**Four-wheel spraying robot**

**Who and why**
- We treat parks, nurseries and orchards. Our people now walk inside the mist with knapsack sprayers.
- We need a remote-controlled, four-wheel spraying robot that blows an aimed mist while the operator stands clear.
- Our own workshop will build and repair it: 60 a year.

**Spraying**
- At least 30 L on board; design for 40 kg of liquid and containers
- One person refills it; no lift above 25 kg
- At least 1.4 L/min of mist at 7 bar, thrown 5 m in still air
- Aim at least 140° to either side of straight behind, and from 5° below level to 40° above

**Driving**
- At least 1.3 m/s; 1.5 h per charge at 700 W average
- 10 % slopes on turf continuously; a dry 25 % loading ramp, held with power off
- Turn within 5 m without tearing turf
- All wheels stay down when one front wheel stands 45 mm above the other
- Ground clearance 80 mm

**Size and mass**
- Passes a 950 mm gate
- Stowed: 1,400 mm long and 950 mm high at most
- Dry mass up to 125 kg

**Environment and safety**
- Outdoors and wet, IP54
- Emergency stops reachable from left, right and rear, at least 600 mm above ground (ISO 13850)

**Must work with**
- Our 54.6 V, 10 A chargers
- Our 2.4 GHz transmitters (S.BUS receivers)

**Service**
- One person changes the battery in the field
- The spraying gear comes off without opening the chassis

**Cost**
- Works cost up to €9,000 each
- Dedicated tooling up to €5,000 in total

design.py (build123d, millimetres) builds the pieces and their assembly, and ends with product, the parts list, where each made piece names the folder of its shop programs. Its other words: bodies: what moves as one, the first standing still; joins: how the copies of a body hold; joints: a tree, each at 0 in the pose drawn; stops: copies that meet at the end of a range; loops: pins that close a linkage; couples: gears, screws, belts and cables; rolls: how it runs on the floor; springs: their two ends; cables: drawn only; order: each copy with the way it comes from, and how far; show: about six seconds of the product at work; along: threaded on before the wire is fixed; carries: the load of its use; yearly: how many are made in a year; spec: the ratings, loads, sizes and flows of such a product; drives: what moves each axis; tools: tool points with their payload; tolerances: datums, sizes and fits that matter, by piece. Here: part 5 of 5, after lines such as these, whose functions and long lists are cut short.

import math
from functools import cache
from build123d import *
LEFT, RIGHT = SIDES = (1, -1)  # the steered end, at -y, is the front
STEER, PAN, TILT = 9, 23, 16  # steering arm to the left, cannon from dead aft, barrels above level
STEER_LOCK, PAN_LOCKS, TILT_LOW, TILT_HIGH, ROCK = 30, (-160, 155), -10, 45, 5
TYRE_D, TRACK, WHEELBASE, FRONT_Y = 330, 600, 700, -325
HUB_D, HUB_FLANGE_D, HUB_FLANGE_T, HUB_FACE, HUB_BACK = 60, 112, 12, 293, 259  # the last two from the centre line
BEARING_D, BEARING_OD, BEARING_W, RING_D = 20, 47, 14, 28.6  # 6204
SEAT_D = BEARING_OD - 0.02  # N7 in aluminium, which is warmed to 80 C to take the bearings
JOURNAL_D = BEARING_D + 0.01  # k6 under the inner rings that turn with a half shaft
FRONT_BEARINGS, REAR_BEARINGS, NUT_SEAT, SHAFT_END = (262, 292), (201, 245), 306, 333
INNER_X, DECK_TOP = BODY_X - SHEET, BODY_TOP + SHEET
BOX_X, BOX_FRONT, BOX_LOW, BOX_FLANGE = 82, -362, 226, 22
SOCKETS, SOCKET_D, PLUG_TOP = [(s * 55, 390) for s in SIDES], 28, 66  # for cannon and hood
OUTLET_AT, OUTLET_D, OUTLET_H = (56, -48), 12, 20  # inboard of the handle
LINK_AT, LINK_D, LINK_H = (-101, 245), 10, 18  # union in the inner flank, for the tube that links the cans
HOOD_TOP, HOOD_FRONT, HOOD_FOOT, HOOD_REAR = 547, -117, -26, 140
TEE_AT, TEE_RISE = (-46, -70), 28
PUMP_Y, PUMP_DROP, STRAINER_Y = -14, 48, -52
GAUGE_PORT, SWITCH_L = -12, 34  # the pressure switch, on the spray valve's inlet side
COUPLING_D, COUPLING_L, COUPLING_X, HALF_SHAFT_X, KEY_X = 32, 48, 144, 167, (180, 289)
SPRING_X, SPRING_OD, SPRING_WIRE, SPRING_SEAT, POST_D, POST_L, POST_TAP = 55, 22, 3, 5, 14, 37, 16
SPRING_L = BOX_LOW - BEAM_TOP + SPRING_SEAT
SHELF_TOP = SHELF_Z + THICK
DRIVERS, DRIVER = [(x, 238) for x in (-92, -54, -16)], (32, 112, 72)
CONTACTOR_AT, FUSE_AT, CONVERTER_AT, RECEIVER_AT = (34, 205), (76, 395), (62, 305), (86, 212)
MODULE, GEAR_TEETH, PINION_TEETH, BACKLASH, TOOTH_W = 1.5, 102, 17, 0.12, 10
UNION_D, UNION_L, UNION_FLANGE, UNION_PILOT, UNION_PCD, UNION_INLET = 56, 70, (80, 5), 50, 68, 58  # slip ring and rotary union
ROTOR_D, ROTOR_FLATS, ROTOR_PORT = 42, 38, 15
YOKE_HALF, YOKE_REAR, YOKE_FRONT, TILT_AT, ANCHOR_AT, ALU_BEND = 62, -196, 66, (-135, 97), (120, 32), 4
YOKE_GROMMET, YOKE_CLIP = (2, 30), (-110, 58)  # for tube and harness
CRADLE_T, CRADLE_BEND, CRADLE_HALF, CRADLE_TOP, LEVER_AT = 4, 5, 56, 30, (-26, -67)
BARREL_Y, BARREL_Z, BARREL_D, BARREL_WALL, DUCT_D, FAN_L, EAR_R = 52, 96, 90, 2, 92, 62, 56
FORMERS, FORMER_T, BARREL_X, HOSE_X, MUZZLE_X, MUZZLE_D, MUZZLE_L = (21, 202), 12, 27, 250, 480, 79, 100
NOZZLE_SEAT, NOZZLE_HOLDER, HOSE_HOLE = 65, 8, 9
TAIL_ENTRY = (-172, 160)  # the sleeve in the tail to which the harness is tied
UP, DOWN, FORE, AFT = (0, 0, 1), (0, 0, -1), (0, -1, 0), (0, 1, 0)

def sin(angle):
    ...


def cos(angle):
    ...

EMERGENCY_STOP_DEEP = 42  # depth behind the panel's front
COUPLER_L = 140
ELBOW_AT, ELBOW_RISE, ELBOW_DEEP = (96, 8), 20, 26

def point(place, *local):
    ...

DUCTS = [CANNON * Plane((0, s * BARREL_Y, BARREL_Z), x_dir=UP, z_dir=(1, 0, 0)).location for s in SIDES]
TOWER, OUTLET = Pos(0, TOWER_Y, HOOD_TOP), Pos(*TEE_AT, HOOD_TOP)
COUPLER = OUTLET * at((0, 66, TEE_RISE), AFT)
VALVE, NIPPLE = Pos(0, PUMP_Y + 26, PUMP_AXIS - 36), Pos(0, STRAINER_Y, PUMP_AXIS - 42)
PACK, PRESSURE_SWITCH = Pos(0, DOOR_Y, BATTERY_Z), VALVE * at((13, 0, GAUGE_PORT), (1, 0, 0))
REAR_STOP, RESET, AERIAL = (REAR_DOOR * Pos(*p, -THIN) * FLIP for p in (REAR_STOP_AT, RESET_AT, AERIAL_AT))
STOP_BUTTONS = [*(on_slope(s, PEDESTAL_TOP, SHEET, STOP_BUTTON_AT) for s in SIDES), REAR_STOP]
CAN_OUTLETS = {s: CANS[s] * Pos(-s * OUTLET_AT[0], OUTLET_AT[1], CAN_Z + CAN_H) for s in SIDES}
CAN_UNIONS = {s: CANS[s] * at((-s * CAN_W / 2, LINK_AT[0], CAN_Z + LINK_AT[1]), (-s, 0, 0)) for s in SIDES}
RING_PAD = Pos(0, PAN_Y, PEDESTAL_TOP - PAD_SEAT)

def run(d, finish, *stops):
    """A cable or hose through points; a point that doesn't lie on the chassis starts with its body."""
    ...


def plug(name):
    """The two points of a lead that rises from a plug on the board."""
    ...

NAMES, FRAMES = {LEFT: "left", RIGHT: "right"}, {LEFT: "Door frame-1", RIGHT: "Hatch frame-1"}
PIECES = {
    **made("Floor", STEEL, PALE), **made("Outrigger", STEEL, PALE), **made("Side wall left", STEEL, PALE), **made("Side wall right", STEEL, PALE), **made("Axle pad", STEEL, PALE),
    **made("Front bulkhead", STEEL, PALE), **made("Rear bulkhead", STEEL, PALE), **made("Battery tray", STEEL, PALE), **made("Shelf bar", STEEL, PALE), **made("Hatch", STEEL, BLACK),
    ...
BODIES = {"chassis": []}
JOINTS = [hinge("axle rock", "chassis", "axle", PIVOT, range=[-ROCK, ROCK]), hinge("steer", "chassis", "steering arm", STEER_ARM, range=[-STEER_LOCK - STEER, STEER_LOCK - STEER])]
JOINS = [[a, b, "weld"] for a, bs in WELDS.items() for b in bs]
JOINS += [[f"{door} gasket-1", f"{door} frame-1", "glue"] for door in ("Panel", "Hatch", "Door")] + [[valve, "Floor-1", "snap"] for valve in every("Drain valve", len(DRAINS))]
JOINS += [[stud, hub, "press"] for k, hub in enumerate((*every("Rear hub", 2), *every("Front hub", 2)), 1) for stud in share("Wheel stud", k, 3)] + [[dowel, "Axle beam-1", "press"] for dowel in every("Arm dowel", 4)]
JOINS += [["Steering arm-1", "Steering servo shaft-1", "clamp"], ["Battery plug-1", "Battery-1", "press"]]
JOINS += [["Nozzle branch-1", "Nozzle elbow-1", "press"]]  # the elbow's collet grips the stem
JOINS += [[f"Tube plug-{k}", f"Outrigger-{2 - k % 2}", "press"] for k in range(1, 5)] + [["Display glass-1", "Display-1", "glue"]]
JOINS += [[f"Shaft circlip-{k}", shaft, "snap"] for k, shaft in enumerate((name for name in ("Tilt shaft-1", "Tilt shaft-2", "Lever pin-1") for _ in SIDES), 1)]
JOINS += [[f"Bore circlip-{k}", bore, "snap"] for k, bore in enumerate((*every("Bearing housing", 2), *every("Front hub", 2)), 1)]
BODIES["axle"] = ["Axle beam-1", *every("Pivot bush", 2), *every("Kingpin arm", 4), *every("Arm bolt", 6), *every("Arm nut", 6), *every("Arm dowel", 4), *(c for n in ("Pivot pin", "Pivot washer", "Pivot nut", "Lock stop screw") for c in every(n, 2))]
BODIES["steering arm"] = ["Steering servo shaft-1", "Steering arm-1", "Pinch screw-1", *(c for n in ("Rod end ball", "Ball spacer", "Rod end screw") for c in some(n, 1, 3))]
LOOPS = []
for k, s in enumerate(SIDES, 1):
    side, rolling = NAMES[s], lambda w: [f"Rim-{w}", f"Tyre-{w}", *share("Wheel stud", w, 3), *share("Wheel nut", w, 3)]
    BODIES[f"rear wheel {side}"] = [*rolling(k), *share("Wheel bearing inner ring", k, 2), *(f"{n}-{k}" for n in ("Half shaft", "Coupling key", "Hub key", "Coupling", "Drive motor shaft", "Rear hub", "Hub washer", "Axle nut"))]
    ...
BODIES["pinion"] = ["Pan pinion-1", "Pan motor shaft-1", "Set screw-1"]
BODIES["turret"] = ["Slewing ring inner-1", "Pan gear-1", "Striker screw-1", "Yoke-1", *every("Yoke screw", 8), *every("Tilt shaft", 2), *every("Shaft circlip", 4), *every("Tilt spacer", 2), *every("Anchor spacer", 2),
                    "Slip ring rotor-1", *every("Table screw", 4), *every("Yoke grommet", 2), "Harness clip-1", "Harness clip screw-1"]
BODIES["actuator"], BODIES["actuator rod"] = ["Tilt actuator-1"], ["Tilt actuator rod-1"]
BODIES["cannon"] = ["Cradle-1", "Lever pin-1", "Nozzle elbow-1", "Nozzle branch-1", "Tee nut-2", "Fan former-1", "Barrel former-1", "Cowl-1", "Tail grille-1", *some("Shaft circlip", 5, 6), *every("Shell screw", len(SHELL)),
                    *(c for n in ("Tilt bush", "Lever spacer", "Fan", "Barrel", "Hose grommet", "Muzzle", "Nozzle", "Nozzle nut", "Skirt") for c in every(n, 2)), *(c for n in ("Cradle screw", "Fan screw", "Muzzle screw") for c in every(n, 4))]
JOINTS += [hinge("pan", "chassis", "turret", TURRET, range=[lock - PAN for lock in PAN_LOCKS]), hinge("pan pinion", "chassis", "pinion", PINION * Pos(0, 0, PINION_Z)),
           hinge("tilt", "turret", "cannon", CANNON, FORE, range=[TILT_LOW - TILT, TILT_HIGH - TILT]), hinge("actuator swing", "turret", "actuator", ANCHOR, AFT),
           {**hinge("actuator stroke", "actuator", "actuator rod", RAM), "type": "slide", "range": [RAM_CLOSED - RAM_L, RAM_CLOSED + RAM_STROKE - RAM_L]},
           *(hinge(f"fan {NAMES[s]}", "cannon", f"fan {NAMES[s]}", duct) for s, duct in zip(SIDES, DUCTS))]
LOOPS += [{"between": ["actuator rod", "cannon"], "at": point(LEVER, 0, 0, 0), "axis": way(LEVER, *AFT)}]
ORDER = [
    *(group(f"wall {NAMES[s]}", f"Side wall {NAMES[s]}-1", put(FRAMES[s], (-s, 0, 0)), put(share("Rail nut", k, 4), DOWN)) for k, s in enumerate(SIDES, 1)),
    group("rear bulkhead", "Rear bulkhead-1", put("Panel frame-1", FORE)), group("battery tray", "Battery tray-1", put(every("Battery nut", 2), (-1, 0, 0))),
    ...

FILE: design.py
# Rails: 48 V, 60 A from the battery through the main fuse and the isolator. Behind the isolator, branch fuses feed converter and battery meter, and through the contactor
# three servo drivers (30 A peak each) and both fans (6 A each); only the fused charge socket lies ahead of it. Each branch returns to the fuse box's minus bar in its own cable.
# 24 V, 20 A from the converter to the control board, which makes 5 V and 3.3 V and has fuses for itself (10 A), pump (5 A), valve (1 A) and stop circuit, brakes and tower (2 A).
# Each servo's cable carries its phases, encoder and brake from its driver; the drivers hang on the board's CAN port. The board's bridges drive pan motor and tilt actuator,
# its switches pump, spray valve, signal tower and contactor coil, and it reads receiver, pan encoder, home sensor, tilt potentiometer and the pressure switch, by which it stops a dry pump.
# Three stop buttons lie in series on two channels. Either channel takes the torque and the brakes' 24 V from the drivers, and drops the contactor and the relay for pump, valve, pan and tilt,
# until the reset button is pressed. Fans, tilt actuator and liquid pass the pan axis by the slip ring and its rotary union.
# Poles of the cannon plug and the slip ring: 1 and 2 plus and minus of the left fan, 3 and 4 of the right fan, 5 and 6 tilt motor, 7 to 9 tilt potentiometer,
# 10 and 11 the fans' speed signals, 12 their signal ground, on which both ground leads of the board's FANS plug are spliced.
# Cables and tubes are held by ties, which aren't drawn
FUSE_FRONT, FUSE_SIDE, FUSE_TOP, DRIVER_FORK = FUSE_AT[1] - 26, FUSE_AT[0] + 17, SHELF_TOP + 32, (20, 156, 312)
HOOD_FORK, CANNON_FORK = (-30, 366, 314), (20, 344, 324)
REAR_FORK, PUMP_FORK, FRONT_FORK, FAN_FORK = (-40, 300, 430), (-44, 160, 430), (-52, 40, 460), ("cannon", -120, 0, TAIL_ENTRY[1])
THROUGH_CHEEK = {s: [("turret", YOKE_GROMMET[0] * a / 90, s * (ROTOR_PORT + 24 - 24 * cos(a)), YOKE_GROMMET[1] - 24 + 24 * sin(a)) for a in (0, 10, 30, 50, 70, 90)]
                 + [("turret", YOKE_GROMMET[0], s * y, YOKE_GROMMET[1]) for y in (YOKE_HALF - 4, YOKE_HALF + 8, YOKE_HALF + 12)] for s in SIDES}
CABLES = [
    run(7, "red rubber", (106, 84, 274), (102, 116, 279), (76, 166, 296), (64, 240, 302), (70, 320, 300), (72, 352, 288), (72, FUSE_FRONT, 280)),  # battery to the main fuse
    run(7, "black rubber", (106, 84, 258), (112, 120, 264), (110, 160, 282), (102, 210, 296), (98, 322, 298), (90, 352, 288), (86, FUSE_FRONT, 278)),  # battery to the minus bar
    run(7, "red rubber", (FUSE_SIDE, 380, 272), (112, 380, 264), (121, 380, 242), (112, 380, 218), (84, 378, 208), (36, 380, 204), (12, 396, 198), (5, 424, 194)),  # main fuse to isolator
    run(7, "red rubber", (-5, 424, 194), (-4, 384, 200), (22, 326, 210), (84, 284, 214), (114, 264, 230), (121, 254, 258), (106, 248, 282), (72, 252, 292), (48, 246, 300), (36, 227, 304)),  # isolator to contactor
    run(5, "red rubber", (0, 424, 202), (10, 404, 212), (40, 398, 218), (102, 398, 220), (118, 398, 230), (120, 398, 252), (111, 398, 268), (FUSE_SIDE, 398, 272)),  # isolator to the branch fuses
    run(7, "red rubber", (46, 227, 290), (48, 300, 296), (58, 346, 294), (64, FUSE_FRONT, 284)),  # contactor to the branch fuses
    run(11, "black rubber", (82, 384, FUSE_TOP), (84, 356, 310), (84, 300, 314), (82, 214, 316), (60, 170, 314), DRIVER_FORK),  # to the drivers
    *(run(6, "black rubber", DRIVER_FORK, (x + 22, 156, 312), (x + 6, 165, 312), (x, y - DRIVER[1] / 2, 312)) for x, y in DRIVERS),
    run(5, "black rubber", (60, 436, 196), (68, 418, 200), (90, 413, 206), (113, 413, 216), (121, 413, 242), (113, 413, 265), (FUSE_SIDE, 413, 272)),  # charge socket
    run(5, "black rubber", (80, FUSE_FRONT, 268), (80, 354, 268), (80, 340, 268)),  # fuse box to converter
    run(5, "black rubber", (40, 340, 272), (36, 366, 280), (10, 398, 298), (-30, 406, 304), (-74, 414, 304), *plug("24 V IN")[::-1]),  # converter to board
    run(4, "grey rubber", *plug("CAN"), (-9, 318, 304), (-16, 294, 306)),
    run(4, "grey rubber", *plug("ENABLE"), (2, 374, 302), (-4, 330, 298), (-16, 294, 294)),  # torque off and the brakes' supply
    *(run(4, "grey rubber", (x - 4, 294, z), (x - 12, 306, z), (x - 26, 306, z), (x - 34, 294, z)) for x, _ in DRIVERS[1:] for z in (306, 294)),  # both, from driver to driver
    run(4, "grey rubber", (78, 231, 264), (60, 250, 266), (18, 268, 270), (8, 310, 294), (-30, 318, 298), (-74, 324, 302), *plug("RECEIVER")[::-1]),
    run(4, "grey rubber", *plug("CONTACTOR"), (15, 338, 300), (13, 300, 286), (14, 250, 278), (26, 227, 278)),
    # The rear panel comes away 150 on the bights of its leads, and the deck 120; at the board each lead has a plug
    run(3, "black rubber", (94, 231, 264), (104, 262, 262), (104, 350, 262), (60, 356, 262), (34, 380, 264), (30, 430, 268), (-40, 434, 272), (-70, 430, 286), point(AERIAL, 0, 0, -12)),  # aerial
    run(5, "grey rubber", point(REAR_STOP, 0, 0, -EMERGENCY_STOP_DEEP), (41, 380, 296), (42, 320, 306), (28, 298, 310), (12, 316, 310), (6, 348, 306), *plug("PANEL")[::-1]),
    run(4, "grey rubber", point(RESET, 0, 0, -30), (-20, 400, 296), (-26, 324, 308), (-14, 308, 314), (2, 322, 314), (4, 348, 308), *plug("PANEL")[::-1]),
    *(run(4, "grey rubber", *plug(name), HOOD_FORK) for name in ("PUMP", "PAN", "VALVE", "STOP", "TOWER", "PAN ENCODER", "HOME", "PRESSURE")),
    run(4, "black rubber", (66, 376, FUSE_TOP), (52, 372, 308), HOOD_FORK),  # fuse box to the battery meter
    run(11, "black rubber", HOOD_FORK, (-56, 330, 316), (-92, 320, 318), (-119, 346, 322), (-108, 382, 325), (SOCKETS[1][0] - 12, SOCKETS[1][1], 327)),
    *(run(4, "grey rubber", *plug(name), CANNON_FORK) for name in ("TILT", "TILT POT", "FANS")),
    run(6, "black rubber", (72, 400, FUSE_TOP), (56, 398, 308), (26, 378, 320), CANNON_FORK),  # fuse box to the fans
    run(9, "black rubber", CANNON_FORK, (44, 314, 326), (88, 310, 327), (118, 342, 326), (106, 380, 326), (SOCKETS[0][0] + 12, SOCKETS[0][1], 327)),
    run(9, "orange rubber", (64, 190, 165), (62, 162, 180), (44, 134, 230), (-20, 140, 268), (-54, 182, 274)),  # left drive
    run(9, "orange rubber", (-64, 190, 165), (-66, 162, 180), (-80, 134, 226), (-88, 146, 266), (-92, 182, 278)),  # right drive
    run(9, "orange rubber", (0, -175, 304), (-24, -156, 300), (-86, -150, 290), (-114, -126, 284), (-120, -90, 284), (-120, 0, 284), (-120, 98, 284), (-106, 130, 286), (-70, 146, 290), (-16, 182, 296)),  # steering
    run(11, "black rubber", (*SOCKETS[1], DECK_TOP + PLUG_TOP), (-54, 376, 434), (-50, 342, 444), REAR_FORK), run(9, "black rubber", REAR_FORK, PUMP_FORK), run(6, "black rubber", PUMP_FORK, FRONT_FORK),  # harness to the hood
    run(5, "black rubber", PUMP_FORK, (-40, 100, 456), (-28, 90, 482)),  # pump
    run(4, "black rubber", PUMP_FORK, (-20, 100, 436), (0, 64, 441)),  # spray valve
    run(4, "black rubber", PUMP_FORK, (30, 90, 430), (66, 44, 442), (64, 20, 448), point(PRESSURE_SWITCH, 0, 0, SWITCH_L)),
    run(4, "black rubber", FRONT_FORK, (-48, -70, 490), (-10, -86, 506), (0, -86, 533)),  # signal tower
    run(4, "black rubber", FRONT_FORK, (-50, -20, 486), (-60, -36, 507)),  # battery meter
    run(5, "grey rubber", REAR_FORK, (0, 300, 410), (70, 330, 388), (86, 376, 384), point(STOP_BUTTONS[0], 0, 0, -EMERGENCY_STOP_DEEP)),
    run(5, "grey rubber", REAR_FORK, (-72, 330, 396), (-86, 376, 384), point(STOP_BUTTONS[1], 0, 0, -EMERGENCY_STOP_DEEP)),
    run(5, "black rubber", REAR_FORK, (-34, 170, 444), (-24, 146, 462), (-6, 146, 476), (0, 163, 480)),  # pan motor and encoder
    run(4, "black rubber", REAR_FORK, (-66, 340, 430), (-72, 370, 450), (-70, 380, 473)),  # home sensor
    run(9, "black rubber", (*SOCKETS[0], DECK_TOP + PLUG_TOP), (62, 384, 434), (72, 356, 446), (56, 326, 446), (26, 326, 446), (10, 354, 446)),  # cannon plug to slip ring
    # The fans' harness loops from its clip to the tail, above the brass fittings at every tilt
    run(8, "black rubber", *THROUGH_CHEEK[RIGHT], ("turret", -6, -92, 34), ("turret", -28, -100, 44), ("turret", -62, -84, 62), ("turret", -92, -73, 70), ("turret", -104, -72.5, 70), ("turret", -116, -72.5, 70),
        ("turret", -130, -73, 70), ("turret", -200, -100, 72), ("turret", -280, -130, 78), ("turret", -340, -134, 104), ("cannon", -200, -100, 160), ("cannon", -214, -44, 172), ("cannon", -202, -10, 164),
        ("cannon", TAIL_ENTRY[0] - 8, 0, TAIL_ENTRY[1]), ("cannon", TAIL_ENTRY[0], 0, TAIL_ENTRY[1]), FAN_FORK),
    *(run(5, "black rubber", FAN_FORK, ("cannon", -56, s * 8, 148), ("cannon", -20, s * 24, 136)) for s in SIDES),  # fans
    run(4, "black rubber", ("turret", 10, -13, 6), ("turret", 14, -22, 11), ("turret", 28, -42, 11), ("turret", 56, -55, 12), ("actuator", 10, -52, 26)),  # tilt actuator
    # Liquid runs in 8 mm tube from cans to elbow, and in 6 mm to the nozzles; from the coupling to the rotary union the tube lies in a black guard sleeve, outside the yoke's sweep
    *(run(8, "#d8dcd6 plastic", point(CAN_OUTLETS[s], 0, 0, OUTLET_H), (s * 239, 5, 530), (s * 210, 0, 543), (s * 180, -16, 512), (s * 164, -50, 450), (s * 136, -80, 426), (s * 70, -60, 424), (s * 30, STRAINER_Y, 424)) for s in SIDES),
    run(6, "#d8dcd6 plastic", *(p for s in SIDES for p in (point(CAN_UNIONS[s], 0, 0, LINK_H), (s * 166, -56, 386), (s * 142, -86, 388), (s * 100, -97, 388))[::s])),  # from can to can, along the front hoop
    run(8, "#d8dcd6 plastic", (0, 12, 409), (-16, 4, 384), (-48, -28, 392), (-56, -66, 460), (*TEE_AT, HOOD_TOP - 24)),  # valve to outlet tee
    run(12, "black rubber", point(COUPLER, 0, 0, COUPLER_L), (-54, 156, 574), (-80, 170, 571), (-180, 206, 554), (-254, 310, 536), (-252, 430, 520), (-180, 516, 486), (-70, 524, 448), (-8, 474, 432), (0, 436, 431),
        point(RING_PAD, 0, UNION_D / 2 + 10, -UNION_INLET)),
    run(8, "#e6d2d6 plastic", *THROUGH_CHEEK[LEFT], ("turret", 8, 104, 28), ("turret", 4, 134, 26), ("turret", -20, 146, 26), ("turret", -40, 126, 32), ("turret", -38, 94, 48),
        ("cannon", ELBOW_AT[0], CRADLE_HALF + ELBOW_RISE + 2, ELBOW_AT[1] - 36), ("cannon", ELBOW_AT[0], CRADLE_HALF + ELBOW_RISE, ELBOW_AT[1] - 22)),  # with a loop for the whole tilt
    *(run(6, "black rubber", ("cannon", ELBOW_AT[0] + s * 6, CRADLE_HALF - ELBOW_DEEP - 22, ELBOW_AT[1]), ("cannon", 106 + s * 6, s * 6 - 16, 6), ("cannon", 136, s * 8 - 20, 4), ("cannon", 200, s * 32, 8), ("cannon", 234, s * 48, 16),
          ("cannon", HOSE_X - 1, s * BARREL_Y, 40), ("cannon", HOSE_X + 1, s * BARREL_Y, 58),
          *(("cannon", x, s * (BARREL_Y + r * sin(a)), BARREL_Z - r * cos(a)) for x, r, a in ((264, 22, 20), (296, 36, 100), (330, 39, 160), (364, 39, 220), (400, 34, 280), (450, 12, 330))),
          ("cannon", MUZZLE_X + NOZZLE_SEAT - 28, s * BARREL_Y, BARREL_Z)) for s in SIDES)]  # one turn along the barrel's wall lets the muzzle come off

product = {
    "name": "Four-wheel mist-cannon spraying robot",
    "yearly": 60,
    "pieces": PIECES,
    "bodies": BODIES,
    "joins": JOINS,
    "joints": JOINTS,
    "loops": LOOPS,
    "couples": [{"follows": "pan pinion", "drive": "pan", "ratio": -GEAR_TEETH / PINION_TEETH, "between": ["Pan pinion-1", "Pan gear-1"]}],
    "stops": [{"joint": "axle rock", "at": s * ROCK, "between": ["Axle beam-1", f"Rock stop-{k}"]} for k, s in enumerate(SIDES, 1)],
    "springs": [{"copy": f"Axle spring-{k}", "from": ["chassis", (s * SPRING_X, FRONT_Y, BOX_LOW)], "to": ["axle", (s * SPRING_X, FRONT_Y, BOX_LOW - SPRING_L)]} for k, s in enumerate(SIDES, 1)],
    "drives": [*({"joint": f"rear wheel {NAMES[s]}", "by": [f"Drive motor-{k}", f"Drive motor shaft-{k}"], "rated": 30, "peak": 60, "speed": 520, "brake": True} for k, s in enumerate(SIDES, 1)),
               {"joint": "steer", "by": ["Steering servo-1", "Steering servo shaft-1"], "rated": 29, "peak": 60, "speed": 60},
               {"joint": "pan", "by": ["Pan motor-1", "Pan motor shaft-1"], "rated": 15, "peak": 25, "speed": 25, "brake": True},
               {"joint": "tilt", "by": ["Tilt actuator-1", "Tilt actuator rod-1"], "rated": 28, "peak": 36, "speed": 10, "brake": True},
               *({"joint": f"fan {NAMES[s]}", "by": [f"Fan-{k}", f"Fan rotor-{k}"], "rated": 0.13, "peak": 0.25, "speed": 96000} for k, s in enumerate(SIDES, 1))],
    "tools": [{"on": "Muzzle-1", "at": point(DUCTS[0], 0, 0, MUZZLE_X + NOZZLE_SEAT), "payload_kg": 0.1}],
    "rolls": {"along": FORE, "wheels": [[f"{end} wheel {NAMES[s]}", f"Tyre-{k + first}"] for end, first in (("rear", 0), ("front", 2)) for k, s in enumerate(SIDES, 1)]},
    "carries": [{"on": ["Can left-1", "Can right-1"], "newtons": 400}],
    "tolerances": {"together": [*([f"Knuckle {side}", "Spindle"] for side in NAMES.values()), ["Kingpin arm", "Axle beam"]],  # the holes for cross pins and dowels are finished through the assembled pieces
                   "Half shaft": {"features": [{"at": (0, JOURNAL_D / 2, x + BEARING_W / 2 - HALF_SHAFT_X), "size": [-0.008, 0.005]} for x in REAR_BEARINGS]},  # 20 k6
                   "Front hub": {"features": [{"at": (0, SEAT_D / 2, FRONT_BEARINGS[0] + BEARING_W / 2 - HUB_BACK), "size": [-0.013, 0.012]}]}},  # 47 N7
    "cables": CABLES,
    "order": ORDER,
    "show": [{"move": {"axle rock": 0, "steer": -STEER, "fan left": 720, "fan right": 720}, "seconds": 0.8},
             {"move": {"axle rock": 0, "roll": 600, "pan": 70, "tilt": 14, "fan left": 2880, "fan right": 2880}, "seconds": 1.8},
             {"move": {"axle rock": 0, "roll": 1200, "pan": -115, "tilt": -20, "fan left": 5760, "fan right": 5760}, "seconds": 2.4},
             {"move": {"axle rock": 0, "steer": -STEER_LOCK - STEER, "tilt": TILT_HIGH - TILT, "fan left": 7200, "fan right": 7200}, "seconds": 1.2},
             {"move": {"axle rock": 0, "steer": 0, "pan": 0, "tilt": 0, "fan left": 8640, "fan right": 8640}, "seconds": 1.4}],
    "spec": {"grams": 100000,
             "volts": 48, "watts": 700, "run_hours": 1.5, "ip": 54, "use": "vehicle, outdoor, wet",
             "flows": [{"of": "water", "bar": 7, "in": point(NIPPLE, 0, 0, -2), "out": point(VALVE, 0, 0, -50), "bore": 5},
                       {"of": "water", "bar": 7, "in": point(OUTLET, 0, 0, -22), "out": point(COUPLER, 0, 0, COUPLER_L - 2), "bore": 5},
                       *({"of": "air", "bar": 0.02, "in": point(duct, 0, 32, FORMERS[0] - FAN_L + 3), "out": point(duct, 0, 22, MUZZLE_X + MUZZLE_L - 3), "bore": 10} for duct in DUCTS)]},
}
